Machine dealers and workshops often have a 400 V three-phase machine and only a 230 V three-phase supply, or the reverse. They need a three-phase autotransformer in a ventilated enclosure that works in either direction, runs all day without attention and can be wired by any electrician with ordinary hand tools. Isolation between the two sides is not required.

It stands on a workshop floor or plinth, in dust and occasional spray, and goes onto anchors that are already set. One cable comes in and one goes out. Two people carry it or a hoist slings it. People will also lift it by the rim of its top, and it must survive that. Overcurrent protection is in the building's distribution board.

| Need | Target or limit |
|---|---|
| Volume | 1,000 a year |
| Factory cost | €320 at most |
| Rating | 5 kVA continuous, 230/400 V, 50 Hz, supply up to 10% high |
| No-load voltage | within 1% |
| Loss at full load | 160 W at most |
| Surroundings | up to 40 °C, no fan noise |
| Overall size | 370 × 260 × 320 mm high at most |
| Mass | 28 kg at most |
| Anchors | four M8, 200 mm along the length × 204 mm across |
| Cables | 10 to 15 mm outside, cores 2.5 to 6 mm², earth cores with M6 ring lugs |
| Protection | IP23; IEC 61558-2-13 |
| Earth path to any touchable metal | 0.1 ohm at most |
| Handling | 150 N leaning on top, 100 N on a terminal screw, 100 N pull on a cable |

**Design reasoning**

**What 5 kVA asks of the windings**

The line current is 5000 / (1.732 × 400) = 7.2 A on the 400 V side and 12.6 A on the 230 V side. With one tapped winding per phase in star, the section above the tap carries 7.2 A and the section below it only the difference, 5.4 A. The iron passes 5 kVA × (1 − 230/400) = 2.1 kVA. Each whole winding sees 231 V.

Mechanically, the worst cases are handling: the full 26 kg slung from two diagonal anchor holes, carried by the handles or by hands under the ends, or lifted by the rim of the top.

**One core with three limbs**

Three single-phase transformers would be easy to wind. With the same 40 mm limb and 120 mm winding length, each needs a shell-type plate of about 14,400 mm², so 43,200 mm² in all. One three-limb plate has 30,400 mm². At 58.8 mm of steel the difference is 5.8 kg, which takes the product to about 32 kg against a limit of 28. The three-limb core wins.

It is 200 × 200 mm, with 40 mm limbs and yokes and two 40 × 120 mm windows. It is stacked to 60 mm from 168 pairs of E and I plates in 0.35 mm M270-35A. With 344 turns the flux density is 231 / (4.44 × 50 × 344 × 0.00235 m²) = 1.29 T, or 1.41 T on a high supply. A 50 mm stack would reach 1.70 T on that supply, too near saturation.

The core stands upright. Lying flat it would save height that we have to spare, need about 200 mm of depth, and lose the upward draught along the coils.

**Copper, because the window is 40 mm wide**

The common section has 198 turns of 1.5 mm wire and the series section 146 turns of 1.9 mm. The tap gives 400 × 198/344 = 230.2 V. Current density is 3.1 and 2.5 A/mm².

Aluminium is cheaper, but for equal resistance the wires grow to 1.9 and 2.4 mm. Each section then needs four layers instead of three, and each coil side grows by about 7 mm. Two coils face each other across an 8 mm gap, so aluminium does not fit.

Three layers in each section also put the tap at the coil's foot, where one section ends and the next begins. The start and finish both come out at the top.

**Keeping live turns off the core**

Each coil is wound on a PPS-GF40 bobbin, which stands the heat of the copper and of the varnish oven. The winding stops 5.5 mm short of the nearer yoke. Aramid paper lies between layers and sections, and glass tape goes outside.

Six M8 bolts squeeze the yokes. Bare bolts could close a shorted turn through the clamps, so each runs in a glass-epoxy sleeve with an insulating washer under its nut.

**The weight goes straight to the feet**

Hanging the core from the walls would make the sheet box a structure and prevent it from being fitted last. Instead, two 2 mm angles clamp the lower yoke and stand on the floor tray. Four M6 studs tie angles, floor and feet together. Unless someone leans on the lid or lifts the product by lid or handles, the walls carry little more than the lid and the cables.

The anchors lie 102 mm from the centre line, outside the lid's edge at 91 mm, so a socket reaches them from above. Each foot is a 38 × 14 mm channel in 2 mm steel. Slung from two diagonal holes, it sees 128 N × 57 mm = 7.3 N·m, about 38 MPa at the stud hole. A flat strip of that sheet would see about 340 MPa and bend.

The feet leave fingers only 14 mm, so each end wall has a handle of 12 mm round bar, with 30 mm behind it. A folding handle would be flatter, but there is length to spare for a fixed one, and its welds earth it to the shell. Half the weight puts 64 N × 36 mm = 2.3 N·m on each end of the bar. I estimate about 60 MPa in the 2 mm wall around the weld.

**Air in, spray out**

A fan is ruled out by noise and by unattended running, so about 140 W must leave by natural draught. Air enters through 16 floor slots of 10 × 15 mm and through 25 louvres, which have about 370 mm² of downward opening apiece in the long walls and 310 mm² in the thicker end walls. It leaves through 40 slots of 10 × 15 mm under the lid. Plain slots in the lower walls would be cheaper but would admit slanting spray; the louvres' hoods turn it away. The lid's skirt hangs in front of every upper slot, 9.8 mm clear of the long walls.

**Wiring from above**

A terminal strip on a side wall would have to be wired inside the box after the shell drops over, or on long loose leads before. So a third clamp angle hangs upside down on the upper yoke, and its flange carries the seven-pole strip and the M6 earth stud. With two screws out and the lid off, every terminal screw faces up. Pressing a front terminal screw with 100 N bends the flange to about 50 MPa, if only 60 mm of its length shares the load.

The installer's cores pass over the hot yoke. A 2 mm laminate shelf, held by the strip's own screws, leaves 5 mm of air above the iron and carries the cores and the terminal label.

Powder coat insulates, so riveted joints are not trusted as an earth path. The floor and shell have their own leads from the earth stud. The lid's lead runs from the shell and pulls off a tab.

**What 1,000 a year and €320 allow**

A moulded or cast housing of this size needs tooling worth tens of euros a unit in the first year. Folded steel needs none of its own beyond a louvre tool for each of two thicknesses.

- Walls and floor: DC01, 2 mm for the end walls and 1.2 mm for the rest, turret punched and bent. Flanges and slots must clear the dies.
- Lid, feet and clamp angles: laser cut and bent. The lid's corners are welded and dressed.
- Handles: round bar, cut and bent.
- Core: stamped plates of a stock outline, laced by hand.
- Bobbins: 3,000 a year justify the one mould.
- Clamp angles: one pattern serves all three places.

**Bought parts**

These are the M25 glands with reducers for cable of 9 to 17 mm, the 10 mm² terminal strip, insulating washers, clinch studs, earth weld studs and tab, ring lugs, rivets and standard fasteners.

**Order of assembly**

1. Wind the coils with their leads on.
2. Lace the plates through the three coils and drive laminate wedges into the bores.
3. Fit clamps, sleeves and bolts; test the ratio; impregnate and bake.
4. Fit earth stud, shelf, strip and lead guide, and connect the leads.
5. Lower floor and core onto the feet's studs, fit the nuts and the floor's earth lead.
6. Spot weld the four walls, weld on the handles and coat, then add plate and glands.
7. Lower the shell, drill the floor through the walls' holes, vacuum, and set eight rivets.
8. Connect the remaining earth leads, test, and close the lid.

The wall rivets sit 11.5 mm above the feet, so a riveter with a 21 mm housing clears them by 1 mm.

**Check against the brief**

- Volume: not shown. The processes suit 1,000 a year, but the hours for winding 3,000 coils and lacing 336,000 plates by hand are to be worked out.
- Cost: not costed. Parts and labour must be priced against the €320 before release. Stock plates, folded sheet, one mould and the shared clamp angle serve it.
- Rating in continuous duty at 40 °C: currents and flux are as worked out; temperature rise is to be tested.
- No-load voltage: met, 0.1% off by turns where 1% is allowed: 400 V gives 230.2 V, and 230 V gives 399.6 V.
- Loss: to be tested. I estimate 110 W in hot copper and 27 W in the core.
- No fan noise: met.
- Size: met, 364 × 236 × 286 mm over handles, feet and lid, within 370 × 260 × 320 mm.
- Mass: met, 26 kg against 28: about 13.7 in the core, 5.3 in copper, 5.9 in sheet and handles and 1.2 in the rest.
- Anchors: met, 10 mm holes on 200 × 204 mm.
- Cables and earth lugs: met in size. The glands take 9 to 17 mm for the 10 to 15 asked, the terminals 1.5 to 10 mm² for 2.5 to 6, and the earth stud is M6. Whether PVC cores stand the heat is to be tested.
- IP23: the slots are 10 mm wide, under the 12.5 mm limit; spray is to be tested.
- IEC 61558-2-13 and earth path: to be tested. The feet have no earth lead of their own and rely on their studs, which pass through clearance holes in the coated floor with no bare seat drawn. Each foot needs a lead or a bare, locked joint to the floor.
- Leaning, terminal and cable loads: to be tested. The lid itself sees about 17 MPa as a beam between the end walls; its sheet bends harder right under the hand, and that stress has yet to be calculated.
- Slinging and carrying: to be tested. The foot sees about 38 MPa, the floor about 22 MPa and the end wall about 60 MPa at a handle.
- Lift by the top rim: to be tested. I estimate that end walls of 1.2 mm sheet would start to yield locally at 1.3 times the weight, a thin margin for a jerk. The 2 mm sheet bears (2 / 1.2)² = 2.8 times the bending and so over three times the weight.

I accept some weak spots. The lid is centred across by hand. Reaching the coils means drilling out rivets.

Two trials must come before release. The handles must stand a jerk. A heat run must show whether ordinary PVC cores last on the shelf; until it does, the terminal label must ask for heat-resistant ones. Its wording isn't in the model yet, and the buyer has still to be asked.

design.py (build123d, millimetres) builds the pieces and their assembly, and ends with product, the parts list, where each made piece names the folder of its shop programs. Its other words: bodies: what moves as one, the first standing still; joins: how the copies of a body hold; joints: a tree, each at 0 in the pose drawn; after: joints that move first; holds_by: the pair that keeps a setting, or hand, or load; stops: copies that meet at the end of a range; order: each copy with the way it comes from, and how far; show: about six seconds of the product at work; set: formed after fitting; comes_out: pulls right out; in_place: wound, tied or threaded where it sits; yearly: how many are made in a year; spec: the ratings, loads, sizes and flows of such a product; harnesses: wires and cables with their ends, holds and runs, cut to length. Part 1 of 2:

FILE: design.py
"""Three-phase 230/400 V, 5 kVA autotransformer in a louvred IP23 steel box."""
from math import radians, tan

from build123d import *


# Sheet: every bend has an inside radius of one thickness
THIN, THICK = 1.2, 2
RELIEF = 2.5 * THIN  # corner notches end this far from the outer face
# Feet
FOOT_L, FOOT_W, FOOT_H, FOOT_X = 236, 38, 14, 100
ANCHOR_D, ANCHOR_Y = 10, 102  # M8 floor anchors on 200 x 204
# Walls, with heights from their lower edge; the end walls are THICK, since the product is lifted by them
BOX_L, BOX_W, WALL_H, END_H = 280, 160, 265, 271
RIM_L, RIM_W = 268, 12
LAP_W, LAP_FROM, LAP_TO = 14, 19, 262
LEDGE_ANGLE, UPSTAND_TOP = 150, 269  # a steeper ledge keeps the lid screw's hole clear of the bend
LOUVRE_L, LOUVRE_W, LOUVRE_H, LOUVRE_PITCH, LOUVRE_Z = 85, 17, 6, 24, 29
FRONT_LOUVRES, LOUVRES = 7, 6
SLOT_W, SLOT_H, SLOT_PITCH, SLOT_DROP, END_SLOT_DROP = 10, 15, 20, 14, 18  # the slots end clear of the brake's die
LONG_SLOTS, END_SLOTS = 13, 7
RIVET_D, RIVET_Z, RIVET_Y = 3.2, 11.5, 52  # the riveter's housing passes over the feet
RIVET_HOLE = 3.3  # the floor is drilled through the walls' holes, so that the two line up
GLAND_D, GLAND_HOLE, GLAND_Z = 25, 25.4, 224  # EN 62444 gland M25 x 1.5
GLAND_AF, GLAND_L, GLAND_THREAD, GLAND_BORE, LOCKNUT_AF, LOCKNUT_H = 29, 26, 10, 17, 33, 5
SEAL_D, SEAL_FROM, SEAL_L, REDUCER_BORE = 21, 10, 13, 12  # cable of 9 to 12 with the reducer, 12 to 17 without
# Handles of round bar, welded to the end walls below the glands
HANDLE_L, HANDLE_H, HANDLE_D, HANDLE_Z = 124, 42, 12, 170
# Lid
LID_L, LID_W, LID_H, LID_PLAY = 320, 182, 29, 0.8  # the screws draw the upstands over this play; drawn slack
LID_RELIEF, SEAM = 2.5, 0.2  # the corners are welded shut and dressed; drawn without the weld metal
LID_SCREW_D, LID_SCREW_L, LID_SCREW_PITCH = 3.5, 6.5, 1.575  # a tapping screw, whose point finds the pilot hole
LID_SCREW_Z, LID_HOLE, UPSTAND_HOLE = 264, 4.5, 2.8
# Floor
FLOOR_H, FLOOR_PLAY = 18, 0.4  # the rivets close this play; drawn open
FLOOR_L, FLOOR_W = BOX_L - 2 * (THICK + FLOOR_PLAY), BOX_W - 2 * (THIN + FLOOR_PLAY)
INLETS, INLET_ROWS = 8, (-68, 68)  # in front of the coils and behind them
# Studs, clinched in the feet, pilot the floor and the lower clamps
STUD_D, STUD_L, STUD_HOLE = 6, 15, 6.6
# Stainless earth points: weld studs on the floor and inside the back wall, and a push-on tab in the lid
BOND_AT, WALL_BOND_X, WALL_BOND_Z, LID_BOND_AT = (127, 10), 115, 222, (-110, 45)
WELD_STUD_L, WELD_FLANGE_D, WELD_FLANGE_T = 10, 13, 1.5
TAB_W, TAB_T, TAB_L, TAB_ANGLE = 6.3, 0.8, 10, 45  # DIN 46244
# Rating plate and terminal label
PLATE_L, PLATE_H, PLATE_T, PLATE_Z, PLATE_EDGE = 100, 72, 1, 204, 5
PLATE_RIVET_D, PLATE_HOLE = 2.4, 2.6
LABEL_L, LABEL_W, LABEL_T, CORNER_R = 100, 46, 0.2, 2
# Core: E and I plates, interleaved in packets of seven; plates are added or left out until the pressed stack is within 0.4
LIMB, WINDOW_H, STACK, LAMINATION, PACKETS = 40, 120, 60, 0.35, 24
CORE_L, CORE_H, PACKET = 5 * LIMB, WINDOW_H + 2 * LIMB, STACK / PACKETS
LIMB_X = (2 * LIMB, 0, -2 * LIMB)
# Sleeved bolts form no shorted turn; a sleeve pilots both clamps and can run on into its insulating washer
CORE_HOLE, SLEEVE_D, SLEEVE_BORE, SLEEVE_L = 10, 9.6, 8.2, STACK + 2 * THICK
# Clamp angles: two stand on the floor, a third hangs upside down and carries the terminals
CLAMP_L, CLAMP_W, CLAMP_H, CORE_LIFT = 230, 30, 40, 5
CLAMP_HOLE, MOUNT_HOLE, STRIP_HOLE = 10.5, 8, 3.4
# Coils; 344 turns on 231 V give 1.3 T, and the tap at 198 gives 400 : 230
COMMON_TURNS, COMMON_WIRE, COMMON_BUILD = 198, 1.5, 5.5  # three layers of 66
SERIES_TURNS, SERIES_WIRE, SERIES_BUILD = 146, 1.9, 6.5  # three layers of 49 at most
HIGH_VOLTS, LOW_VOLTS, HIGH_AMPS, LOW_AMPS, HZ = 400, 230, 7.2, 12.6, 50
COMMON_AMPS = round(LOW_AMPS - HIGH_AMPS, 1)
# Each build includes 0.1 of aramid paper between its layers; drawn with the copper
WINDING_H, BARRIER_T, WRAP_T = 108, 0.5, 0.5  # cheeks and collars keep the end turns over 5.5 from the yokes
BOBBIN_H, BORE_PLAY, BORE_DRAFT, DRAFT, ROOT_R = 119, 0.8, 1, 0.6, 0.5
TUBE_X, TUBE_Y, TUBE_R = 46, 66, 3
CHEEK_X, CHEEK_Y, CHEEK_T = 78, 100, 2.5
NOTCH_X, NOTCH_W = 14, 12
WEDGE_W, WEDGE_T, WEDGE_L, WEDGE_DEPTH = 30, 1, 30, 27  # driven between limb and bobbin until it jams in the tapered bore
# Terminal strip, EN 60998, 10 mm2: 400 V U V W, 230 V U V W, N; the installer's cores cross the yoke, and must bear its heat
POLES, POLE_PITCH, POLE_W, POLE_L, POLE_H = 7, 13.5, 10.5, 25, 14
TOWER_D, TOWER_H, TOWER_Y, MOUTH, INSERT_L = 7.5, 21, 6.5, 7.5, 18
WEB_D, WEB_HOLE, POLE_BORE, STRIP_SCREW_L = 6, 3.2, 5.5, 25
# Lead guide under the upper clamp: it braces the leads and keeps them off the steel's edge
GUIDE_L, GUIDE_W, GUIDE_T, GUIDE_EDGE, GUIDE_HOLE = 96, 35, 2, 6, 7
GUIDE_REACH = GUIDE_W - 2 * GUIDE_EDGE  # from the screws to the leads
# Shelf between upper clamp and strip: it keeps the installer's cores off the yoke and carries the label
SHELF_L, SHELF_W, SHELF_T, SHELF_Y = 180, 90, 2, -13
# Fasteners: across flats, head, nut
HEX = {3: (5.5, 2, 2.4), 6: (10, 4, 5.2), 8: (13, 5.3, 6.8)}
WASHER_T, WIDE_D, WIDE_T, INSULATOR_T, YOKE_WASHER_D, YOKE_WASHER_T = 1.6, 24, 2, 1.5, 30, 2.5
TOOTHED_T, SMALL_TOOTHED_T, CONICAL_T, MOUNT_WASHER_T = 0.7, 0.4, 2, 1.5  # lock washers are drawn as flat rings
PAN = {3: (5.6, 2.4), LID_SCREW_D: (6.6, 2.9)}  # head: across, high
LUG_T, LUG_L, BARREL_D, BARREL_L = 0.8, 16, 4, 6  # DIN 46234, M6, 2.5 mm2

# Places in the product
FLOOR_Z = FOOT_H + THIN
CORE_Z = FLOOR_Z + CORE_LIFT + CORE_H / 2
YOKE_Z = (WINDOW_H + LIMB) / 2  # from the middle of the core
COIL_Z = CORE_Z - (WINDOW_H - BOBBIN_H) / 2
SHELF_Z = CORE_Z + CORE_H / 2 + CORE_LIFT  # top of the upper clamp
STRIP_Z = SHELF_Z + SHELF_T
MOUNT_Y = (STACK + CLAMP_W) / 2
STRIP_SCREW_X = 1.5 * POLE_PITCH
POLE_X = [((POLES - 1) / 2 - i) * POLE_PITCH for i in range(POLES)]
TOP_Z = FOOT_H + END_H + THIN
END_W = BOX_W - 2 * THIN
LID_HOLE_DROP = END_H + THIN - LID_SCREW_Z
CLAMP_BOLT_Z = CORE_LIFT + LIMB / 2
CHEEK_Z = WINDING_H / 2 + ROOT_R + CHEEK_T  # outer face, from the middle of the coil
# Pairs of holes: distance from the middle, diameter
FOOT_HOLES = [(ANCHOR_Y, ANCHOR_D), (MOUNT_Y, STUD_D)]
FLANGE_HOLES = [(FOOT_X, MOUNT_HOLE), (STRIP_SCREW_X, STRIP_HOLE)]
PLATE_RIVETS = [(i * (PLATE_L / 2 - PLATE_EDGE), k * (PLATE_H / 2 - PLATE_EDGE)) for i in (-1, 1) for k in (-1, 1)]
# Round holes in the walls and the lead guide: place, diameter
FRONT_HOLES = [(x, RIVET_Z, RIVET_HOLE) for x in (-FOOT_X, FOOT_X)]
BACK_HOLES = FRONT_HOLES + [(x, PLATE_Z + z, PLATE_HOLE) for x, z in PLATE_RIVETS]
END_HOLES = [(x, RIVET_Z, RIVET_HOLE) for x in (-RIVET_Y, RIVET_Y)] + [(0, GLAND_Z, GLAND_HOLE)]
GUIDE_HOLES = [*[(x, -GUIDE_REACH / 2, GUIDE_HOLE) for x in POLE_X],
               *[(x, GUIDE_REACH / 2, STRIP_HOLE) for x in (-STRIP_SCREW_X, STRIP_SCREW_X)]]
# Middle line of an end wall: up to the crest, down the ledge, up inside the lid's skirt
LEDGE_W = (LID_L - BOX_L) / 2 - THIN - LID_PLAY
CREST = END_H - 2 * THICK + 1.5 * THICK * tan(radians(LEDGE_ANGLE / 2))
VALLEY = CREST - LEDGE_W / tan(radians(180 - LEDGE_ANGLE))
END_LINE = [(y - THICK / 2, z) for y, z in [(0, 0), (0, CREST), (LEDGE_W, VALLEY), (LEDGE_W, UPSTAND_TOP)]]
LONG_LINE = [(-THIN / 2, 0), (-THIN / 2, WALL_H - THIN / 2), (-RIM_W, WALL_H - THIN / 2)]
CLAMP_LINE = [(THICK / 2, CLAMP_H), (THICK / 2, THICK / 2), (CLAMP_W, THICK / 2)]
ON_BASE = (Align.CENTER, Align.CENTER, Align.MIN)


def channel(width, height, t):
    """Middle line of a U with these outer sizes."""
    side = (width - t) / 2
    return [(-side, height), (-side, t / 2), (side, t / 2), (side, height)]


def folded(line, t):
    """Section of a sheet that is bent along a middle line."""
    with BuildSketch() as section:
        with BuildLine():
            FilletPolyline(line, radius=1.5 * t)
        trace(line_width=t)
    return section.sketch


def tray(length, width, height, relief):
    """A sheet with four folded sides."""
    with BuildPart() as part:
        with BuildSketch(Plane.YZ):
            add(folded(channel(width, height, THIN), THIN))
        extrude(amount=length / 2 - relief, both=True)
        with BuildSketch(Plane.XZ):
            add(folded(channel(length, height, THIN), THIN))
        extrude(amount=width / 2 - relief, both=True)
    return part.part


def vented(blank, height, louvres, slots, holes, drop=SLOT_DROP, t=THIN):
    """A wall with its slots, holes and louvres; its outer face is y = 0."""
    with BuildPart() as hood:
        Wedge(LOUVRE_L, LOUVRE_H, LOUVRE_W, LOUVRE_H, 0, LOUVRE_L - LOUVRE_H, 0,
              align=(Align.CENTER, Align.MIN, Align.MIN))
    with BuildPart() as part:
        add(blank)
        with BuildSketch(Plane.XZ):
            with Locations((0, height - drop)), GridLocations(SLOT_PITCH, 0, slots, 1):
                Rectangle(SLOT_W, SLOT_H)
            for x, z, d in holes:
                with Locations((x, z)):
                    Circle(d / 2)
        extrude(amount=t, mode=Mode.SUBTRACT)
        for y, mode in (0, Mode.ADD), (-t, Mode.SUBTRACT):
            with Locations([(0, y, LOUVRE_Z + i * LOUVRE_PITCH) for i in range(louvres)]):
                add(hood.part, mode=mode)
    return part.part


def long_blank():
    with BuildPart() as part:
        with BuildSketch(Plane.YZ):
            add(folded(LONG_LINE, THIN))
        extrude(amount=RIM_L / 2, both=True)
        Box(BOX_L, THIN, WALL_H - RELIEF, align=(Align.CENTER, Align.MAX, Align.MIN))
    return part.part


def make_front_wall():
    return vented(long_blank(), WALL_H, FRONT_LOUVRES, LONG_SLOTS, FRONT_HOLES)


def make_back_wall():
    return vented(long_blank(), WALL_H, LOUVRES, LONG_SLOTS, BACK_HOLES)


def make_end_wall():
    with BuildPart() as part:
        with BuildSketch(Plane.YZ):
            add(folded(END_LINE, THICK))
        extrude(amount=END_W / 2 - 2.5 * THICK, both=True)  # the ledge's die fits between the laps
        with BuildSketch(Plane.XY.offset(LAP_FROM)):  # laps for the spot welds
            add(folded(channel(END_W, LAP_W, THICK), THICK), rotation=180)
        extrude(amount=LAP_TO - LAP_FROM)
        with BuildSketch(Plane.XZ.offset(-LEDGE_W)), Locations((0, LID_SCREW_Z)):
            Circle(UPSTAND_HOLE / 2)
        extrude(amount=THICK, mode=Mode.SUBTRACT)
    return vented(part.part, END_H, LOUVRES, END_SLOTS, END_HOLES, END_SLOT_DROP, THICK)


def make_handle():
    """Its grip lies along y = 0; its ends are at y = HANDLE_H."""
    with BuildPart() as part:
        with BuildLine():
            FilletPolyline(channel(HANDLE_L, HANDLE_H, HANDLE_D), radius=1.5 * HANDLE_D)
        with BuildSketch(Plane.XZ.offset(-HANDLE_H)), Locations(((HANDLE_D - HANDLE_L) / 2, 0)):
            Circle(HANDLE_D / 2)
        sweep()
    return part.part


def make_lid():
    """Lies on its top face."""
    with BuildPart() as part:
        add(tray(LID_L, LID_W, LID_H, LID_RELIEF))
        with BuildSketch(Plane.XY.offset(LID_RELIEF)):
            with GridLocations(0, LID_W - THIN, 1, 2):
                Rectangle(LID_L, THIN)
            with GridLocations(LID_L - THIN, 0, 2, 1):
                Rectangle(THIN, LID_W - 2 * (THIN + SEAM))
        extrude(amount=LID_H - LID_RELIEF)
        with BuildSketch(Plane.YZ), Locations((0, LID_HOLE_DROP)):
            Circle(LID_HOLE / 2)
        extrude(amount=LID_L / 2, both=True, mode=Mode.SUBTRACT)
    return part.part


def make_floor():
    with BuildPart() as part:
        add(tray(FLOOR_L, FLOOR_W, FLOOR_H, RELIEF))
        with BuildSketch():  # air inlets and the studs' holes
            with Locations([(0, y) for y in INLET_ROWS]), GridLocations(SLOT_PITCH, 0, INLETS, 1):
                Rectangle(SLOT_H, SLOT_W)
            with GridLocations(2 * FOOT_X, 2 * MOUNT_Y, 2, 2):
                Circle(STUD_HOLE / 2)
        extrude(amount=THIN, mode=Mode.SUBTRACT)
        for plane, across in (Plane.XZ, FOOT_X), (Plane.YZ, RIVET_Y):
            with BuildSketch(plane), Locations((-across, RIVET_Z), (across, RIVET_Z)):
                Circle(RIVET_HOLE / 2)
            extrude(amount=FLOOR_L / 2, both=True, mode=Mode.SUBTRACT)
    return part.part


def make_foot():
    """Lies on its web."""
    with BuildPart() as part:
        with BuildSketch(Plane.XZ):
            add(folded(channel(FOOT_W, FOOT_H, THICK), THICK))
        extrude(amount=FOOT_L / 2, both=True)
        for y, d in FOOT_HOLES:
            with Locations((0, -y), (0, y)):
                Hole(d / 2)
    return part.part


def make_clamp_angle():
    with BuildPart() as part:
        with BuildSketch(Plane.YZ):
            add(folded(CLAMP_LINE, THICK))
        extrude(amount=CLAMP_L / 2, both=True)
        with BuildSketch(Plane.XZ), Locations([(x, CLAMP_BOLT_Z) for x in LIMB_X]):
            Circle(CLAMP_HOLE / 2)
        extrude(amount=-THICK, mode=Mode.SUBTRACT)
        for x, d in FLANGE_HOLES:
            with Locations((-x, CLAMP_W / 2), (x, CLAMP_W / 2)):
                Hole(d / 2)
    return part.part


def make_lead_guide():
    with BuildPart() as part:
        with BuildSketch():
            RectangleRounded(GUIDE_L, GUIDE_W, CORNER_R)
            for x, y, d in GUIDE_HOLES:
                with Locations((x, y)):
                    Circle(d / 2, mode=Mode.SUBTRACT)
        extrude(amount=GUIDE_T)
    return part.part


def make_shelf():
    with BuildPart() as part:
        with BuildSketch():
            RectangleRounded(SHELF_L, SHELF_W, CORNER_R)
            with Locations([(x, -MOUNT_Y - SHELF_Y) for x in (-STRIP_SCREW_X, STRIP_SCREW_X)]):
                Circle(STRIP_HOLE / 2, mode=Mode.SUBTRACT)
        extrude(amount=SHELF_T)
    return part.part


def make_rating_plate():
    with BuildPart() as part:
        with BuildSketch():
            RectangleRounded(PLATE_L, PLATE_H, CORNER_R)
            with Locations(PLATE_RIVETS):
                Circle(PLATE_HOLE / 2, mode=Mode.SUBTRACT)
        extrude(amount=PLATE_T)
    return part.part


def make_label():
    with BuildPart() as part:
        with BuildSketch():
            RectangleRounded(LABEL_L, LABEL_W, CORNER_R)
        extrude(amount=LABEL_T)
    return part.part


def make_core_i_packet():
    with BuildPart() as part:
        Box(CORE_L, LIMB, PACKET)
        with Locations([(x, 0) for x in LIMB_X]):
            Hole(CORE_HOLE / 2)
    return part.part


def make_core_e_packet():
    with BuildPart() as part:
        add(make_core_i_packet())
        with Locations([(x, YOKE_Z) for x in LIMB_X]):
            Box(LIMB, WINDOW_H, PACKET)
    return part.part


def drafted(x, y):
    """Rounded rectangle with draft both ways from the mould's parting at y = 0."""
    with BuildSketch() as outline:
        Trapezoid(x, y / 2, 90 - DRAFT, align=(Align.CENTER, Align.MIN))
        mirror(about=Plane.XZ)
        fillet([v for v in outline.vertices() if abs(v.Y) > y / 4], TUBE_R)
    return outline.sketch


def bobbin_bore():
    """One half, from its waist."""
    with BuildPart() as part:
        with BuildSketch():
            RectangleRounded(LIMB + BORE_PLAY, STACK + BORE_PLAY, BORE_PLAY)
        extrude(amount=BOBBIN_H / 2, taper=-BORE_DRAFT)
    return part.part


def make_bobbin():
    top, root = BOBBIN_H / 2, CHEEK_Z - CHEEK_T
    rim = root + CHEEK_Y / 2 * tan(radians(DRAFT))
    with BuildPart() as part:
        with BuildSketch(Plane.YZ):  # cheek
            Polygon((0, root), (CHEEK_Y / 2, rim), (CHEEK_Y / 2, CHEEK_Z), (-CHEEK_Y / 2, CHEEK_Z),
                    (-CHEEK_Y / 2, rim), align=None)
        extrude(amount=CHEEK_X / 2, both=True)
        extrude(drafted(CHEEK_X, CHEEK_Y), top, dir=(0, 0, 1), mode=Mode.INTERSECT)
        extrude(drafted(TUBE_X, TUBE_Y), top, dir=(0, 0, 1))
        fillet(part.edges(Select.NEW).filter_by_position(Axis.Z, root, rim), ROOT_R)
        with BuildSketch():  # notches for the leads
            with PolarLocations(0, 2), Locations((-NOTCH_X, -CHEEK_Y / 2), (NOTCH_X, -CHEEK_Y / 2)):
                Trapezoid(NOTCH_W, (CHEEK_Y - TUBE_Y) / 2, 90 - DRAFT, align=(Align.CENTER, Align.MIN))
        extrude(amount=top, mode=Mode.SUBTRACT)
        add(bobbin_bore(), mode=Mode.SUBTRACT)
        mirror(about=Plane.XY)
    return part.part


def wound(under, build):
    """Layers of this build, over what is on the bobbin already."""
    tube = drafted(TUBE_X, TUBE_Y)
    with BuildPart() as part:
        with BuildSketch():
            offset(tube, under + build)
            add(offset(tube, under, mode=Mode.PRIVATE) if under else tube, mode=Mode.SUBTRACT)
        extrude(amount=WINDING_H / 2, both=True)
    return part.part


def make_common_winding():
    return wound(0, COMMON_BUILD)


def make_barrier():
    return wound(COMMON_BUILD, BARRIER_T)


def make_series_winding():
    return wound(COMMON_BUILD + BARRIER_T, SERIES_BUILD)


def make_outer_wrap():
    return wound(COMMON_BUILD + BARRIER_T + SERIES_BUILD, WRAP_T)


def make_coil_wedge():
    with BuildPart() as part:
        Box(WEDGE_W, WEDGE_T, WEDGE_L, align=ON_BASE)
    return part.part


def ring(bore, d, height):
    with BuildPart() as part:
        Cylinder(d / 2, height, align=ON_BASE)
        Hole(bore / 2)
    return part.part


def make_insulating_sleeve():
    return ring(SLEEVE_BORE, SLEEVE_D, SLEEVE_L)


# Bought parts
def hexagon(across, height, bore=0):
    with BuildPart() as part:
        Cylinder(0.58 * across, height, align=ON_BASE)
        chamfer(part.edges().filter_by(GeomType.CIRCLE), min(0.07 * across, height / 4))
        with BuildSketch():
            RegularPolygon(across / 2, 6, major_radius=False)
        extrude(amount=height, mode=Mode.INTERSECT)
        if bore:
            Hole(bore / 2)
    return part.part


def make_nut(d):
    return hexagon(HEX[d][0], HEX[d][2], d)


def make_stud(d, length):
    with BuildPart() as part:
        Cylinder(d / 2, length, align=ON_BASE)
        chamfer(part.edges().sort_by(Axis.Z)[-1], 0.6)
    return part.part


def make_bolt(d, length):
    with BuildPart() as part:
        add(hexagon(*HEX[d][:2]))
        add(make_stud(d, length), rotation=(180, 0, 0))
    return part.part


def pan_head(d):
    across, high = PAN[d]
    with BuildPart() as part:
        Cylinder(across / 2, high, align=ON_BASE)
        fillet(part.edges().sort_by(Axis.Z)[-1], high / 2)
        with Locations((0, 0, high)), PolarLocations(0, 2, angular_range=180):  # cross recess
            Box(d, 0.6, high, mode=Mode.SUBTRACT)
    return part.part


def make_strip_screw():
    with BuildPart() as part:
        add(pan_head(3))
        add(make_stud(3, STRIP_SCREW_L), rotation=(180, 0, 0))
    return part.part


def make_lid_screw():
    r, point, tip = LID_SCREW_D / 2, 2.8, 0.35
    with BuildPart() as part:
        add(pan_head(LID_SCREW_D))
        with BuildSketch(Plane.XZ):
            Polygon((0, 0), (0, -LID_SCREW_L), (tip, -LID_SCREW_L), (r, point - LID_SCREW_L), (r, 0), align=None)
        revolve(axis=Axis.Z)
    return part.part


def make_earth_weld_stud():
    with BuildPart() as part:
        Cylinder(WELD_FLANGE_D / 2, WELD_FLANGE_T, align=ON_BASE)
        add(make_stud(STUD_D, WELD_FLANGE_T + WELD_STUD_L))
    return part.part


def make_earth_tab():
    with BuildPart() as part:
        Box(TAB_L, TAB_W, TAB_T, align=(Align.MAX, Align.CENTER, Align.MIN))
        Box(TAB_L, TAB_W, TAB_T, rotation=(0, -TAB_ANGLE, 0), align=(Align.MIN, Align.CENTER, Align.MIN))
    return part.part


def make_blind_rivet(d, grip):
    """As set."""
    with BuildPart() as part:
        with BuildSketch(Plane.XZ) as half:
            Polygon((d / 4, -grip - d), (d / 2, -grip - d), (0.7 * d, -grip), (d / 2, -grip), (d / 2, 0), (d, 0),
                    (d, 0.3 * d), (d / 4, 0.3 * d), align=None)
            fillet(half.vertices().group_by(Axis.Y)[-1].sort_by(Axis.X)[-1], d / 4)
        revolve(axis=Axis.Z)
    return part.part


def make_ring_lug():
    with BuildPart() as part:
        with BuildSketch():
            Circle(11 / 2)
            Rectangle(LUG_L, BARREL_D / 2, align=(Align.MIN, Align.CENTER))
            Circle(6.4 / 2, mode=Mode.SUBTRACT)
        extrude(amount=LUG_T)
        with BuildSketch(Plane.YZ.offset(LUG_L)), Locations((0, BARREL_D / 2)):  # crimped barrel
            RectangleRounded(BARREL_D, BARREL_D, LUG_T)
        extrude(amount=-BARREL_L)
    return part.part


def make_cable_gland():
    # body and domed nut as one
    collar, neck, flats, dome_r, tail_bore = 5, 1, 12, 7, 19
    with BuildPart() as part:
        Cylinder(GLAND_AF / 2 - 0.5, GLAND_L, align=ON_BASE)
        fillet(part.edges().sort_by(Axis.Z)[-1], dome_r)
        add(hexagon(GLAND_AF, collar))
        with Locations((0, 0, collar + neck)):
            add(hexagon(GLAND_AF, flats))
        Hole(GLAND_BORE / 2)
        with Locations((0, 0, SEAL_FROM)):
            Cylinder(SEAL_D / 2, SEAL_L, align=ON_BASE, mode=Mode.SUBTRACT)
        add(ring(tail_bore, GLAND_D, GLAND_THREAD), rotation=(180, 0, 0))
    return part.part


def make_terminal_strip():
    with BuildPart() as part:
        with GridLocations(POLE_PITCH, 0, POLES, 1):
            Box(POLE_W, POLE_L, POLE_H, align=ON_BASE)
        fillet(part.edges().filter_by(Axis.Y), 1)
        with GridLocations(POLE_PITCH, 0, POLES - 1, 1):  # webs with fixing holes
            Cylinder(WEB_D / 2, POLE_H, align=ON_BASE)
            Hole(WEB_HOLE / 2)
        with Locations((0, 0, POLE_H / 2)):
            with GridLocations(POLE_PITCH, 2 * TOWER_Y, POLES, 2):  # screw towers
                Cylinder(TOWER_D / 2, TOWER_H - POLE_H / 2, align=ON_BASE)
                Cylinder(POLE_BORE / 2, TOWER_H, align=ON_BASE, mode=Mode.SUBTRACT)
            with GridLocations(POLE_PITCH, 0, POLES, 1):
                Box(MOUTH, POLE_L, MOUTH, mode=Mode.SUBTRACT)
    return part.part


def make_terminal():
    """The brass barrel of one pole, with its two clamping screws."""
    # the leaf that lies between the screws and the wires is left out
    with BuildPart() as part:
        with BuildSketch(Plane.XZ):
            RectangleRounded(MOUTH, MOUTH, 1)
            Circle(POLE_BORE / 2)
        extrude(amount=INSERT_L / 2, both=True)
        with Locations((0, 0, MOUTH / 2)), GridLocations(0, 2 * TOWER_Y, 1, 2):
            Cylinder(POLE_BORE / 2, MOUTH, align=ON_BASE)
            with Locations((0, 0, MOUTH)):
                Box(TOWER_D, 1, 2, mode=Mode.SUBTRACT)
    return part.part


# Where the copies go; a seat is the face that a washer, head or nut bears on
SIDES = (1, -1)
DOWN, TO_FRONT, TO_BACK = (180, 0, 0), (90, 0, 0), (-90, 0, 0)  # where a piece's z points
FRONT = Location((0, -BOX_W / 2, FOOT_H), 180)
BACK = Location((0, BOX_W / 2, FOOT_H))
ENDS = [Location((s * BOX_L / 2, 0, FOOT_H), -90 * s) for s in SIDES]
COILS = [Location((x, 0, COIL_Z)) for x in LIMB_X]
LAYERS = [Location((0, (i + 0.5) * PACKET - STACK / 2, CORE_Z), TO_BACK if i % 2 else TO_FRONT) for i in range(PACKETS)]
CORE_BOLTS = [Location((x, STACK / 2, CORE_Z + s * YOKE_Z), TO_BACK) for s in SIDES for x in LIMB_X]
NUT_SEATS = [place * Pos(Z=YOKE_WASHER_T if i < 3 else THICK) for i, place in enumerate(CORE_BOLTS)]
WEDGES = [coil * Rot(Y=turn) * Pos(0, s * (STACK + WEDGE_T) / 2, BOBBIN_H / 2 - WEDGE_DEPTH)
          for turn in (0, 180) for coil in COILS for s in SIDES]
MOUNTS = [Location((i * FOOT_X, k * MOUNT_Y, FLOOR_Z + THICK)) for i in SIDES for k in SIDES]
EARTH = Location((FOOT_X, -MOUNT_Y, SHELF_Z))  # M6 stud for the cables' earth lugs
EARTH_HEAD = EARTH * Location((0, 0, -THICK), DOWN)
CABLE_SEAT = EARTH * Pos(Z=TOOTHED_T + HEX[6][2])
WELD_STUDS = [Location((*BOND_AT, FLOOR_Z)), BACK * Location((WALL_BOND_X, -THIN, WALL_BOND_Z), TO_FRONT)]
FLOOR_BOND, WALL_BOND = (stud * Pos(Z=WELD_FLANGE_T) for stud in WELD_STUDS)
MAIN_BOND, LID_BOND = EARTH_HEAD * Pos(Z=TOOTHED_T), Location((*LID_BOND_AT, TOP_Z - THIN), DOWN)
LUGS = [seat * Location((0, 0, layer * LUG_T), turn) for seat, layer, turn in [
    (MAIN_BOND, 0, 0), (MAIN_BOND, 1, 40), (FLOOR_BOND, 0, -90), (WALL_BOND, 0, -90), (WALL_BOND, 1, 180)]]
LOCK_SEATS = [EARTH, CABLE_SEAT * Pos(Z=2 * WASHER_T), *[LUGS[i] * Pos(Z=LUG_T) for i in (2, 4)]]
GLANDS = [end * Location((0, 0, GLAND_Z), TO_BACK) * Rot(Z=90) for end in ENDS]
GUIDE_Z = SHELF_Z - THICK - GUIDE_T
STRIP_SEATS = [Location((s * STRIP_SCREW_X, -MOUNT_Y, GUIDE_Z), DOWN) for s in SIDES]

if __name__ == "__main__":
    foot, end_wall, handle, clamp = make_foot(), make_end_wall(), make_handle(), make_clamp_angle()
    e_packet, i_packet, sleeve = make_core_e_packet(), make_core_i_packet(), make_insulating_sleeve()
    bobbin, common, series, wrap = make_bobbin(), make_common_winding(), make_series_winding(), make_outer_wrap()
    barrier, wedge = make_barrier(), make_coil_wedge()
    core_bolt, core_nut, foot_stud, nut = make_bolt(8, 80), make_nut(8), make_stud(STUD_D, STUD_L), make_nut(6)
    insulator, wide_washer = ring(CORE_HOLE, WIDE_D, INSULATOR_T), ring(8.4, WIDE_D, WIDE_T)
    yoke_washer, mount_washer = ring(CLAMP_HOLE, YOKE_WASHER_D, YOKE_WASHER_T), ring(6.4, 14, MOUNT_WASHER_T)
    toothed, washer, head_washer = ring(6.4, 11, TOOTHED_T), ring(6.4, 12, WASHER_T), ring(8.4, 16, WASHER_T)
    seal, reducer = ring(GLAND_BORE, SEAL_D, SEAL_L), ring(REDUCER_BORE, GLAND_BORE, SEAL_L)
    gland, locknut, terminal = make_cable_gland(), hexagon(LOCKNUT_AF, LOCKNUT_H, GLAND_D), make_terminal()
    lid_screw, strip_screw, strip_nut, lug = make_lid_screw(), make_strip_screw(), make_nut(3), make_ring_lug()
    small_toothed, conical, weld_stud = ring(3.2, 6, SMALL_TOOTHED_T), ring(8.4, 18, CONICAL_T), make_earth_weld_stud()
    wall_rivet = make_blind_rivet(RIVET_D, 2 * THIN + FLOOR_PLAY)
    end_rivet = make_blind_rivet(RIVET_D, THICK + THIN + FLOOR_PLAY)
    plate_rivet = make_blind_rivet(PLATE_RIVET_D, THIN + PLATE_T)
    assembly = Compound(children=[
        *[Location((s * FOOT_X, 0, FOOT_H), DOWN) * foot for s in SIDES],  # Foot
        Location((0, 0, FOOT_H)) * make_floor(),  # Floor-1
        FRONT * make_front_wall(),  # Front wall-1
        BACK * make_back_wall(),  # Back wall-1
        *[end * end_wall for end in ENDS],  # End wall
        *[end * Location((0, HANDLE_H, HANDLE_Z), 180) * handle for end in ENDS],  # Handle
        Location((0, 0, TOP_Z), DOWN) * make_lid(),  # Lid-1
        *[end * Location((0, (LID_L - BOX_L) / 2, LID_SCREW_Z), TO_BACK) * lid_screw for end in ENDS],  # Lid screw
        *[wall * Location((s * FOOT_X, 0, RIVET_Z), TO_BACK) * wall_rivet for wall in (FRONT, BACK) for s in SIDES],  # Wall rivet
        *[end * Location((s * RIVET_Y, 0, RIVET_Z), TO_BACK) * end_rivet for end in ENDS for s in SIDES],  # End rivet
        BACK * Location((0, 0, PLATE_Z), TO_BACK) * make_rating_plate(),  # Rating plate-1
        *[BACK * Location((x, PLATE_T, PLATE_Z + z), TO_BACK) * plate_rivet for x, z in PLATE_RIVETS],  # Plate rivet
        *[place * gland for place in GLANDS],  # Cable gland
        *[place * Pos(Z=SEAL_FROM) * seal for place in GLANDS],  # Gland seal
        *[place * Pos(Z=SEAL_FROM) * reducer for place in GLANDS],  # Gland reducer
        *[end * Location((0, -THICK, GLAND_Z), TO_FRONT) * locknut for end in ENDS],  # Gland locknut
        *[layer * Pos(Y=-YOKE_Z) * e_packet for layer in LAYERS],  # Core E packet
        *[layer * Pos(Y=YOKE_Z) * i_packet for layer in LAYERS],  # Core I packet
        *[place * bobbin for place in COILS],  # Bobbin
        *[place * common for place in COILS],  # Common winding
        *[place * barrier for place in COILS],  # Barrier
        *[place * series for place in COILS],  # Series winding
        *[place * wrap for place in COILS],  # Outer wrap
        *[place * wedge for place in WEDGES],  # Coil wedge
        Location((0, -STACK / 2, SHELF_Z), DOWN) * clamp,  # Clamp angle-1
        Location((0, -STACK / 2, FLOOR_Z), 180) * clamp,  # Clamp angle-2
        Location((0, STACK / 2, FLOOR_Z)) * clamp,  # Clamp angle-3
        *[place * Pos(Z=-STACK - THICK) * sleeve for place in CORE_BOLTS],  # Insulating sleeve
        *[place * Pos(Z=-STACK - THICK - WASHER_T) * head_washer for place in CORE_BOLTS],  # Head washer
        *[place * Location((0, 0, -STACK - THICK - WASHER_T), DOWN) * core_bolt for place in CORE_BOLTS],  # Core bolt
        *[place * yoke_washer for place in CORE_BOLTS[:3]],  # Yoke washer
        *[seat * insulator for seat in NUT_SEATS],  # Insulating washer
        *[seat * Pos(Z=INSULATOR_T) * wide_washer for seat in NUT_SEATS],  # Wide washer
        *[seat * Pos(Z=INSULATOR_T + WIDE_T) * conical for seat in NUT_SEATS],  # Conical lock washer
        *[seat * Pos(Z=INSULATOR_T + WIDE_T + CONICAL_T) * core_nut for seat in NUT_SEATS],  # Core nut
        *[seat * toothed for seat in [*LOCK_SEATS, EARTH_HEAD]],  # Toothed lock washer
        *[seat * Pos(Z=TOOTHED_T) * nut for seat in LOCK_SEATS],  # Nut
        *[seat * Pos(Z=-2 * THICK - THIN) * foot_stud for seat in MOUNTS],  # Foot stud
        *[seat * mount_washer for seat in MOUNTS],  # Mounting lock washer
        *[seat * Pos(Z=MOUNT_WASHER_T) * nut for seat in MOUNTS],  # Mounting nut
        MAIN_BOND * Pos(Z=2 * LUG_T) * make_bolt(6, 25),  # Earth stud-1
        *[CABLE_SEAT * Pos(Z=i * WASHER_T) * washer for i in range(2)],  # Earth washer
        LID_BOND * make_earth_tab(),  # Earth tab-1
        *[place * weld_stud for place in WELD_STUDS],  # Earth weld stud
        *[seat * lug for seat in LUGS],  # Ring lug
        Location((0, SHELF_Y, SHELF_Z)) * make_shelf(),  # Shelf-1
        Location((0, -MOUNT_Y, STRIP_Z)) * make_terminal_strip(),  # Terminal strip-1
        *[Location((x, -MOUNT_Y, STRIP_Z + POLE_H / 2)) * terminal for x in POLE_X],  # Terminal
        *[Location((s * STRIP_SCREW_X, -MOUNT_Y, STRIP_Z + POLE_H)) * strip_screw for s in SIDES],  # Strip screw
        Location((0, -MOUNT_Y - GUIDE_REACH / 2, GUIDE_Z)) * make_lead_guide(),  # Lead guide-1
        *[seat * small_toothed for seat in STRIP_SEATS],  # Small lock washer
        *[seat * Pos(Z=SMALL_TOOTHED_T) * strip_nut for seat in STRIP_SEATS],  # Strip nut
        Location((0, 0, STRIP_Z)) * make_label(),  # Label-1
    ])


def copies(name, first, last=None, step=1):
    return [f"{name}-{i}" for i in range(first, (last or first) + 1, step)]


def put(names, way, travel=40):
    return {"put": names, "from": way, "travel": travel}


ABOVE, BELOW, AHEAD, BEHIND, RIGHT, LEFT = [0, 0, 1], [0, 0, -1], [0, -1, 0], [0, 1, 0], [1, 0, 0], [-1, 0, 0]
GREEN = "#35574e paint"
STRIP = "screw terminal strip with wire protectors, 7 poles, 1.5 to 10 mm2, 450 V 57 A"
GLAND = "cable gland M25x1.5 IP68 with reducer, for cable of 9 to 17 mm"
LID_LIFT = 140
UNSCREWED = dict.fromkeys(("right screw", "left screw"), round(360 * (LID_SCREW_L + LID_PLAY) / LID_SCREW_PITCH))
COIL_LAYERS = ["Bobbin", "Common winding", "Barrier", "Series winding", "Outer wrap"]

# Wiring. A coil starts and finishes at its top; after three layers, its sections meet at its foot.
# Each of the four ends has a lead, whose joint is sleeved and bound in with the turns; leads are joined only in ferrules.
TOP, FOOT = SIDES
WRAP_X, WRAP_Y = (side / 2 + COMMON_BUILD + BARRIER_T + SERIES_BUILD + WRAP_T for side in (TUBE_X, TUBE_Y))
TAIL_Y = {"Common": -(TUBE_Y + COMMON_BUILD) / 2, "Series": WRAP_T + SERIES_BUILD / 2 - WRAP_Y}
LEAD_R, EARTH_R, PAIR_R = 1.6, 2, 3
TAP_X = -NOTCH_X
START_X, FINISH_X = (NOTCH_X + s * (NOTCH_W / 2 - LEAD_R) for s in SIDES)
BAND_Z = (COIL_Z - 25, COIL_Z + 40)  # two bands of glass tape go round each coil
NOTCH_Y, NOTCH_Z, ON_CHEEK = PAIR_R - CHEEK_Y / 2, WINDING_H / 2 + LEAD_R, COIL_Z + CHEEK_Z + EARTH_R
NOTCH_RUNS = {section: y - NOTCH_Y - 1 for section, y in TAIL_Y.items()}
POLE_RUN, FINISH_RUNS, TAP_RUNS = 19, (79, 60, 109), (103, 68, 103)
LEAD, EARTH_LEAD = "1.5 mm2 {} silicone", "2.5 mm2 green-yellow silicone"


def tail(section, phase, x, end):
    """A lead leaves its coil through a notch of the cheek, away from the core."""
    return {"on": f"{section} winding-{phase + 1}", "by": "solder", "out": AHEAD,
            "at": [LIMB_X[phase] + x, TAIL_Y[section], COIL_Z + end * NOTCH_Z]}


def taped(piece, phase, x, y, z, along):
    return {"by": "tape", "on": f"{piece}-{phase + 1}", "at": [LIMB_X[phase] + x, y, z], "along": along}


def in_notch(phase, x):
    return taped("Bobbin", phase, x, NOTCH_Y, COIL_Z + NOTCH_Z, BEHIND)


def in_guide(i):
    """A bead of silicone fixes the leads in their hole."""
    return {"by": "glue", "on": "Lead guide-1", "at": [POLE_X[i], -MOUNT_Y - GUIDE_REACH, GUIDE_Z], "along": BELOW}


def pole(i):
    return {"on": f"Terminal-{i + 1}", "by": "ferrule", "fitted_in_place": True, "out": AHEAD,
            "at": [POLE_X[i], -MOUNT_Y - INSERT_L / 2, STRIP_Z + POLE_H / 2]}


def finish_lead(i, phase, colour):
    return {"name": f"{phase} 400 V lead", "after": "Strip nut-1",
            "ends": {"pole": pole(i), "finish": tail("Series", i, FINISH_X, TOP)},
            "holds": {"guide": in_guide(i), "notch": in_notch(i, FINISH_X)},
            "runs": [["pole", POLE_RUN, "guide", FINISH_RUNS[i], "notch", NOTCH_RUNS["Series"], "finish"]],
            "wires": [[f"{phase}1", "pole.1", "finish.1", LEAD.format(colour), HIGH_AMPS]]}


def tap_lead(i, phase, colour):
    """The common section's finish and the series section's start run up the coil's front into one twin ferrule."""
    low, high = (taped("Outer wrap", i, TAP_X, -WRAP_Y - PAIR_R, z, BELOW) for z in BAND_Z)
    return {"name": f"{phase} 230 V tap", "after": "Strip nut-1",
            "ends": {"pole": pole(3 + i), "common": tail("Common", i, TAP_X - LEAD_R, FOOT),
                     "series": tail("Series", i, TAP_X + LEAD_R, FOOT)},
            "holds": {"guide": in_guide(3 + i), "high": high, "low": low},
            "runs": [["pole", POLE_RUN, "guide", TAP_RUNS[i], "high", BAND_Z[1] - BAND_Z[0], "low"],
                     ["low", 48, "common"], ["low", 42, "series"]],
            "wires": [[f"{phase}2", "pole.1", f"{end}.1", LEAD.format(colour), amps]
                      for end, amps in (("common", COMMON_AMPS), ("series", HIGH_AMPS))]}


def leaving(place):
    return {"at": list(place.position), "out": list(place.x_axis.direction)}


def lug_end(i, stud):
    return {"on": stud, "drawn": f"Ring lug-{i}", "by": "ring M6", **leaving(LUGS[i - 1] * Pos(LUG_L, 0, BARREL_D / 2))}


def earth_lead(name, after, near, far, hold, run):
    return {"name": name, "after": after, "ends": {"near": near, "far": far}, "holds": {"hold": hold},
            "runs": [["near", *run, "far"]], "wires": [["PE", "near.1", "far.1", EARTH_LEAD]]}


PHASES = [(0, "U", "brown"), (1, "V", "black"), (2, "W", "grey")]
# The three starts meet in the ferrule of pole N; without a supply neutral, N takes about a tenth of the line current
STAR = {"name": "Star point", "after": "Strip nut-1",
        "ends": {"pole": pole(6), **{phase: tail("Common", i, START_X, TOP) for i, phase, _ in PHASES}},
        "holds": {"guide": in_guide(6), "cheek": taped("Bobbin", 1, 30, NOTCH_Y, ON_CHEEK, RIGHT),
                  **{f"{phase} notch": in_notch(i, START_X) for i, phase, _ in PHASES}},
        "runs": [["pole", POLE_RUN, "guide", 100, "cheek", 80, "U notch"], ["guide", 87, "V notch"], ["guide", 62, "W notch"],
                 *[[f"{phase} notch", NOTCH_RUNS["Common"], phase] for _, phase, _ in PHASES]],
        "wires": [["N", "pole.1", f"{phase}.1", LEAD.format("blue"), COMMON_AMPS] for _, phase, _ in PHASES]}
# Floor and shell each have a lead from the main earth stud; the lid's lead hangs along the back wall and pulls off its tab
BLADE = LID_BOND * Rot(Y=-TAB_ANGLE) * Pos(TAB_L, 0, TAB_T / 2)
UNDER_RIM = [2 * SLOT_PITCH, (BOX_W - RIM_W) / 2, FOOT_H + WALL_H - THIN - EARTH_R]
EARTH_LEADS = [
    earth_lead("Floor earth", "Nut-3", lug_end(2, "Earth stud-1"), lug_end(3, "Earth weld stud-1"),
               taped("Outer wrap", 0, WRAP_X + EARTH_R, -25, BAND_Z[0], BELOW), [145, "hold", 93]),
    earth_lead("Shell earth", "Nut-3", lug_end(1, "Earth stud-1"), lug_end(4, "Earth weld stud-2") | {"after": "Nut-4"},
               taped("Bobbin", 0, 30, 10, ON_CHEEK, BEHIND), [87, "hold", 95]),
    earth_lead("Lid earth", "Nut-4", lug_end(5, "Earth weld stud-2"),
               {"on": "Earth tab-1", "by": "spade 6.3", "row": BEHIND, **leaving(BLADE)},
               {"tie": "Back wall-1", "at": UNDER_RIM, "along": LEFT}, [78, "hold", 240, [-30, 65, CORE_Z + YOKE_Z]])]

product = {
    "name": "Three-phase 230/400 V 5 kVA autotransformer in a ventilated enclosure",
    "yearly": 1000,
    "pieces": {
        "Foot": {"folder": "foot", "material": "steel DC01", "finish": GREEN},
        "Floor": {"folder": "floor", "material": "steel DC01", "finish": GREEN},
        "Front wall": {"folder": "front_wall", "material": "steel DC01", "finish": GREEN},
        "Back wall": {"folder": "back_wall", "material": "steel DC01", "finish": GREEN},
        "End wall": {"folder": "end_wall", "material": "steel DC01", "finish": GREEN},
        "Handle": {"folder": "handle", "material": "steel S235JR", "finish": GREEN},
        "Lid": {"folder": "lid", "material": "steel DC01", "finish": GREEN},
        "Rating plate": {"folder": "rating_plate", "material": "aluminium 5052-H32", "finish": "#5e5148 anodised"},
        "Label": {"folder": "label", "material": "polyester film", "finish": "white plastic"},
        "Clamp angle": {"folder": "clamp_angle", "material": "galvanised steel DX51D", "finish": "zinc steel"},
        "Core E packet": {"folder": "core_e_packet", "material": "electrical steel M270-35A", "finish": "steel"},
        "Core I packet": {"folder": "core_i_packet", "material": "electrical steel M270-35A", "finish": "steel"},
        "Bobbin": {"folder": "bobbin", "material": "PPS-GF40", "finish": "#c9c6ae plastic"},
        "Common winding": {"folder": "common_winding", "material": "copper winding", "finish": "copper"},
        "Barrier": {"folder": "barrier", "material": "insulation winding", "finish": "#d8cfae plastic"},
        "Series winding": {"folder": "series_winding", "material": "copper winding", "finish": "copper"},
        "Outer wrap": {"folder": "outer_wrap", "material": "insulation winding", "finish": "#26221e plastic"},
        "Coil wedge": {"folder": "coil_wedge", "material": "GPO-3 laminate", "finish": "#d8cfae plastic"},
        "Lead guide": {"folder": "lead_guide", "material": "GPO-3 laminate", "finish": "#d8cfae plastic"},
        "Shelf": {"folder": "shelf", "material": "GPO-3 laminate", "finish": "#d8cfae plastic"},
        "Insulating sleeve": {"folder": "insulating_sleeve", "material": "filament-wound GRP", "finish": "#d8cfae plastic"},
        "Terminal strip": {"bought": STRIP, "material": "PA6 V0", "finish": "#e4e4e6 plastic", "grams": 18},
        "Terminal": {"bought": STRIP, "material": "brass", "finish": "nickel", "grams": 7},
        "Cable gland": {"bought": GLAND, "material": "PA6", "finish": "#cfcdc6 plastic",
                        "grams": 18, "threads": [
                            {"male": True, "d": GLAND_D, "pitch": 1.5, "from": [0, 0, 0], "to": [0, 0, -GLAND_THREAD]}]},
        "Gland seal": {"bought": GLAND, "material": "rubber NBR", "finish": "black rubber", "grams": 2},
        "Gland reducer": {"bought": GLAND, "material": "rubber NBR", "finish": "black rubber", "grams": 2},
        "Gland locknut": {"bought": "locknut M25x1.5, polyamide", "material": "PA6", "finish": "#cfcdc6 plastic",
                          "grams": 3, "threads": [
                              {"male": False, "d": GLAND_D, "pitch": 1.5, "from": [0, 0, 0], "to": [0, 0, LOCKNUT_H]}]},
        "Wall rivet": {"bought": "blind rivet ISO 15979 3.2x6", "material": "steel", "finish": "zinc steel", "set": True},
        "End rivet": {"bought": "blind rivet ISO 15979 3.2x8", "material": "steel", "finish": "zinc steel", "set": True},
        "Plate rivet": {"bought": "blind rivet ISO 15977 2.4x6", "material": "aluminium", "finish": "aluminium", "set": True},
        "Lid screw": {"bought": f"TAPPING {LID_SCREW_D}x{LID_SCREW_L}", "finish": "blackened steel"},
        "Strip screw": {"bought": f"ISO7045 M3x{STRIP_SCREW_L}"},
        "Strip nut": {"bought": "ISO4032 M3"},
        "Small lock washer": {"bought": "toothed lock washer DIN 6798 A M3", "material": "spring steel",
                              "finish": "blackened steel"},
        "Conical lock washer": {"bought": "conical lock washer DIN 6796 M8", "material": "spring steel", "finish": "zinc steel"},
        "Core bolt": {"bought": "ISO4017 M8x80"},
        "Head washer": {"bought": "ISO7089 M8"},
        "Core nut": {"bought": "ISO4032 M8"},
        "Wide washer": {"bought": "wide washer ISO 7093 M8", "material": "steel", "finish": "zinc steel"},
        "Yoke washer": {"bought": "wide washer ISO 7093 M10", "material": "steel", "finish": "zinc steel"},
        "Insulating washer": {"bought": "insulating washer 10x24x1.5", "material": "G10 laminate", "finish": "#d8cfae plastic"},
        "Foot stud": {"bought": f"STUD M{STUD_D}x{STUD_L}"},
        "Mounting lock washer": {"bought": "conical lock washer DIN 6796 M6", "material": "spring steel", "finish": "zinc steel"},
        "Mounting nut": {"bought": "ISO4032 M6"},
        "Earth stud": {"bought": "ISO4017 M6x25"},
        "Earth tab": {"bought": "earthing weld tab 6.3x0.8", "material": "stainless steel 304", "finish": "stainless steel"},
        "Earth weld stud": {"bought": "flanged earthing weld stud M6x10", "material": "stainless steel 304", "finish": "stainless steel",
                            "threads": [{"male": True, "d": STUD_D, "pitch": 1, "from": [0, 0, WELD_FLANGE_T],
                                         "to": [0, 0, WELD_FLANGE_T + WELD_STUD_L]}]},
        "Ring lug": {"bought": "ring lug DIN 46234 6-2.5", "material": "copper", "finish": "tin"},
        "Nut": {"bought": "ISO4032 M6"},
        "Earth washer": {"bought": "ISO7089 M6"},
        "Toothed lock washer": {"bought": "toothed lock washer DIN 6798 A M6", "material": "spring steel", "finish": "zinc steel"},
    },
    "joins": [
        *[[wall, end, "weld"] for wall in ("Front wall-1", "Back wall-1") for end in copies("End wall", 1, 2)],  # spot welds
        *[[f"Handle-{i}", f"End wall-{i}", "weld"] for i in (1, 2)],  # all round the bar's ends
        *[[f"{inner}-{i}", f"{outer}-{i}", "glue"]  # baked varnish
          for inner, outer in zip(COIL_LAYERS, COIL_LAYERS[1:]) for i in (1, 2, 3)],
        # varnish bonds the sleeves to the whole core; one packet named
        *[[name, f"Core E packet-{PACKETS // 2 + i // 3}", "glue"] for i, name in enumerate(copies("Insulating sleeve", 1, 6))],
        ["Label-1", "Shelf-1", "glue"],
        *[[name, other, "glue"] for i, name in enumerate(copies("Coil wedge", 1, len(WEDGES)))  # driven tight, then varnished
          for other in (f"Bobbin-{i // 2 % 3 + 1}", f"Core E packet-{1 if i % 2 else PACKETS}")],
        # self-clinching: the flush head sinks into the foot, whose metal flows into a groove; drawn as plain shanks
        *[[f"Foot stud-{i + 1}", f"Foot-{i // 2 + 1}", "press"] for i in range(len(MOUNTS))],
        ["Earth weld stud-1", "Floor-1", "weld"], ["Earth weld stud-2", "Back wall-1", "weld"],  # stud welds
        ["Earth tab-1", "Lid-1", "weld"],
    ],
    "bodies": {"box": ["Floor-1"], "lid": ["Lid-1", "Earth tab-1"],
               **{name: [f"Lid screw-{i}"] for i, name in enumerate(UNSCREWED, 1)}},
    "joints": [
        *[{"name": name, "type": "screw", "on": "box", "moves": name, "at": [s * LID_L / 2, 0, FOOT_H + LID_SCREW_Z],
           "axis": [s, 0, 0], "pitch": LID_SCREW_PITCH, "range": [0, turns], "comes_out": True}
          for s, (name, turns) in zip(SIDES, UNSCREWED.items())],
        {"name": "lid", "type": "slide", "on": "box", "moves": "lid", "at": [0, 0, TOP_Z], "axis": ABOVE,
         "range": [0, LID_LIFT], "after": UNSCREWED, "comes_out": True, "holds_by": "hand"},
    ],
    "stops": [{"joint": "lid", "at": 0, "between": ["Lid-1", "End wall-1"]}],
    "show": [{"move": move, "seconds": 1.5}
             for move in (UNSCREWED, {"lid": LID_LIFT}, {"lid": 0}, dict.fromkeys(UNSCREWED, 0))],
    "harnesses": [*[lead(*phase) for lead in (finish_lead, tap_lead) for phase in PHASES], STAR, *EARTH_LEADS],
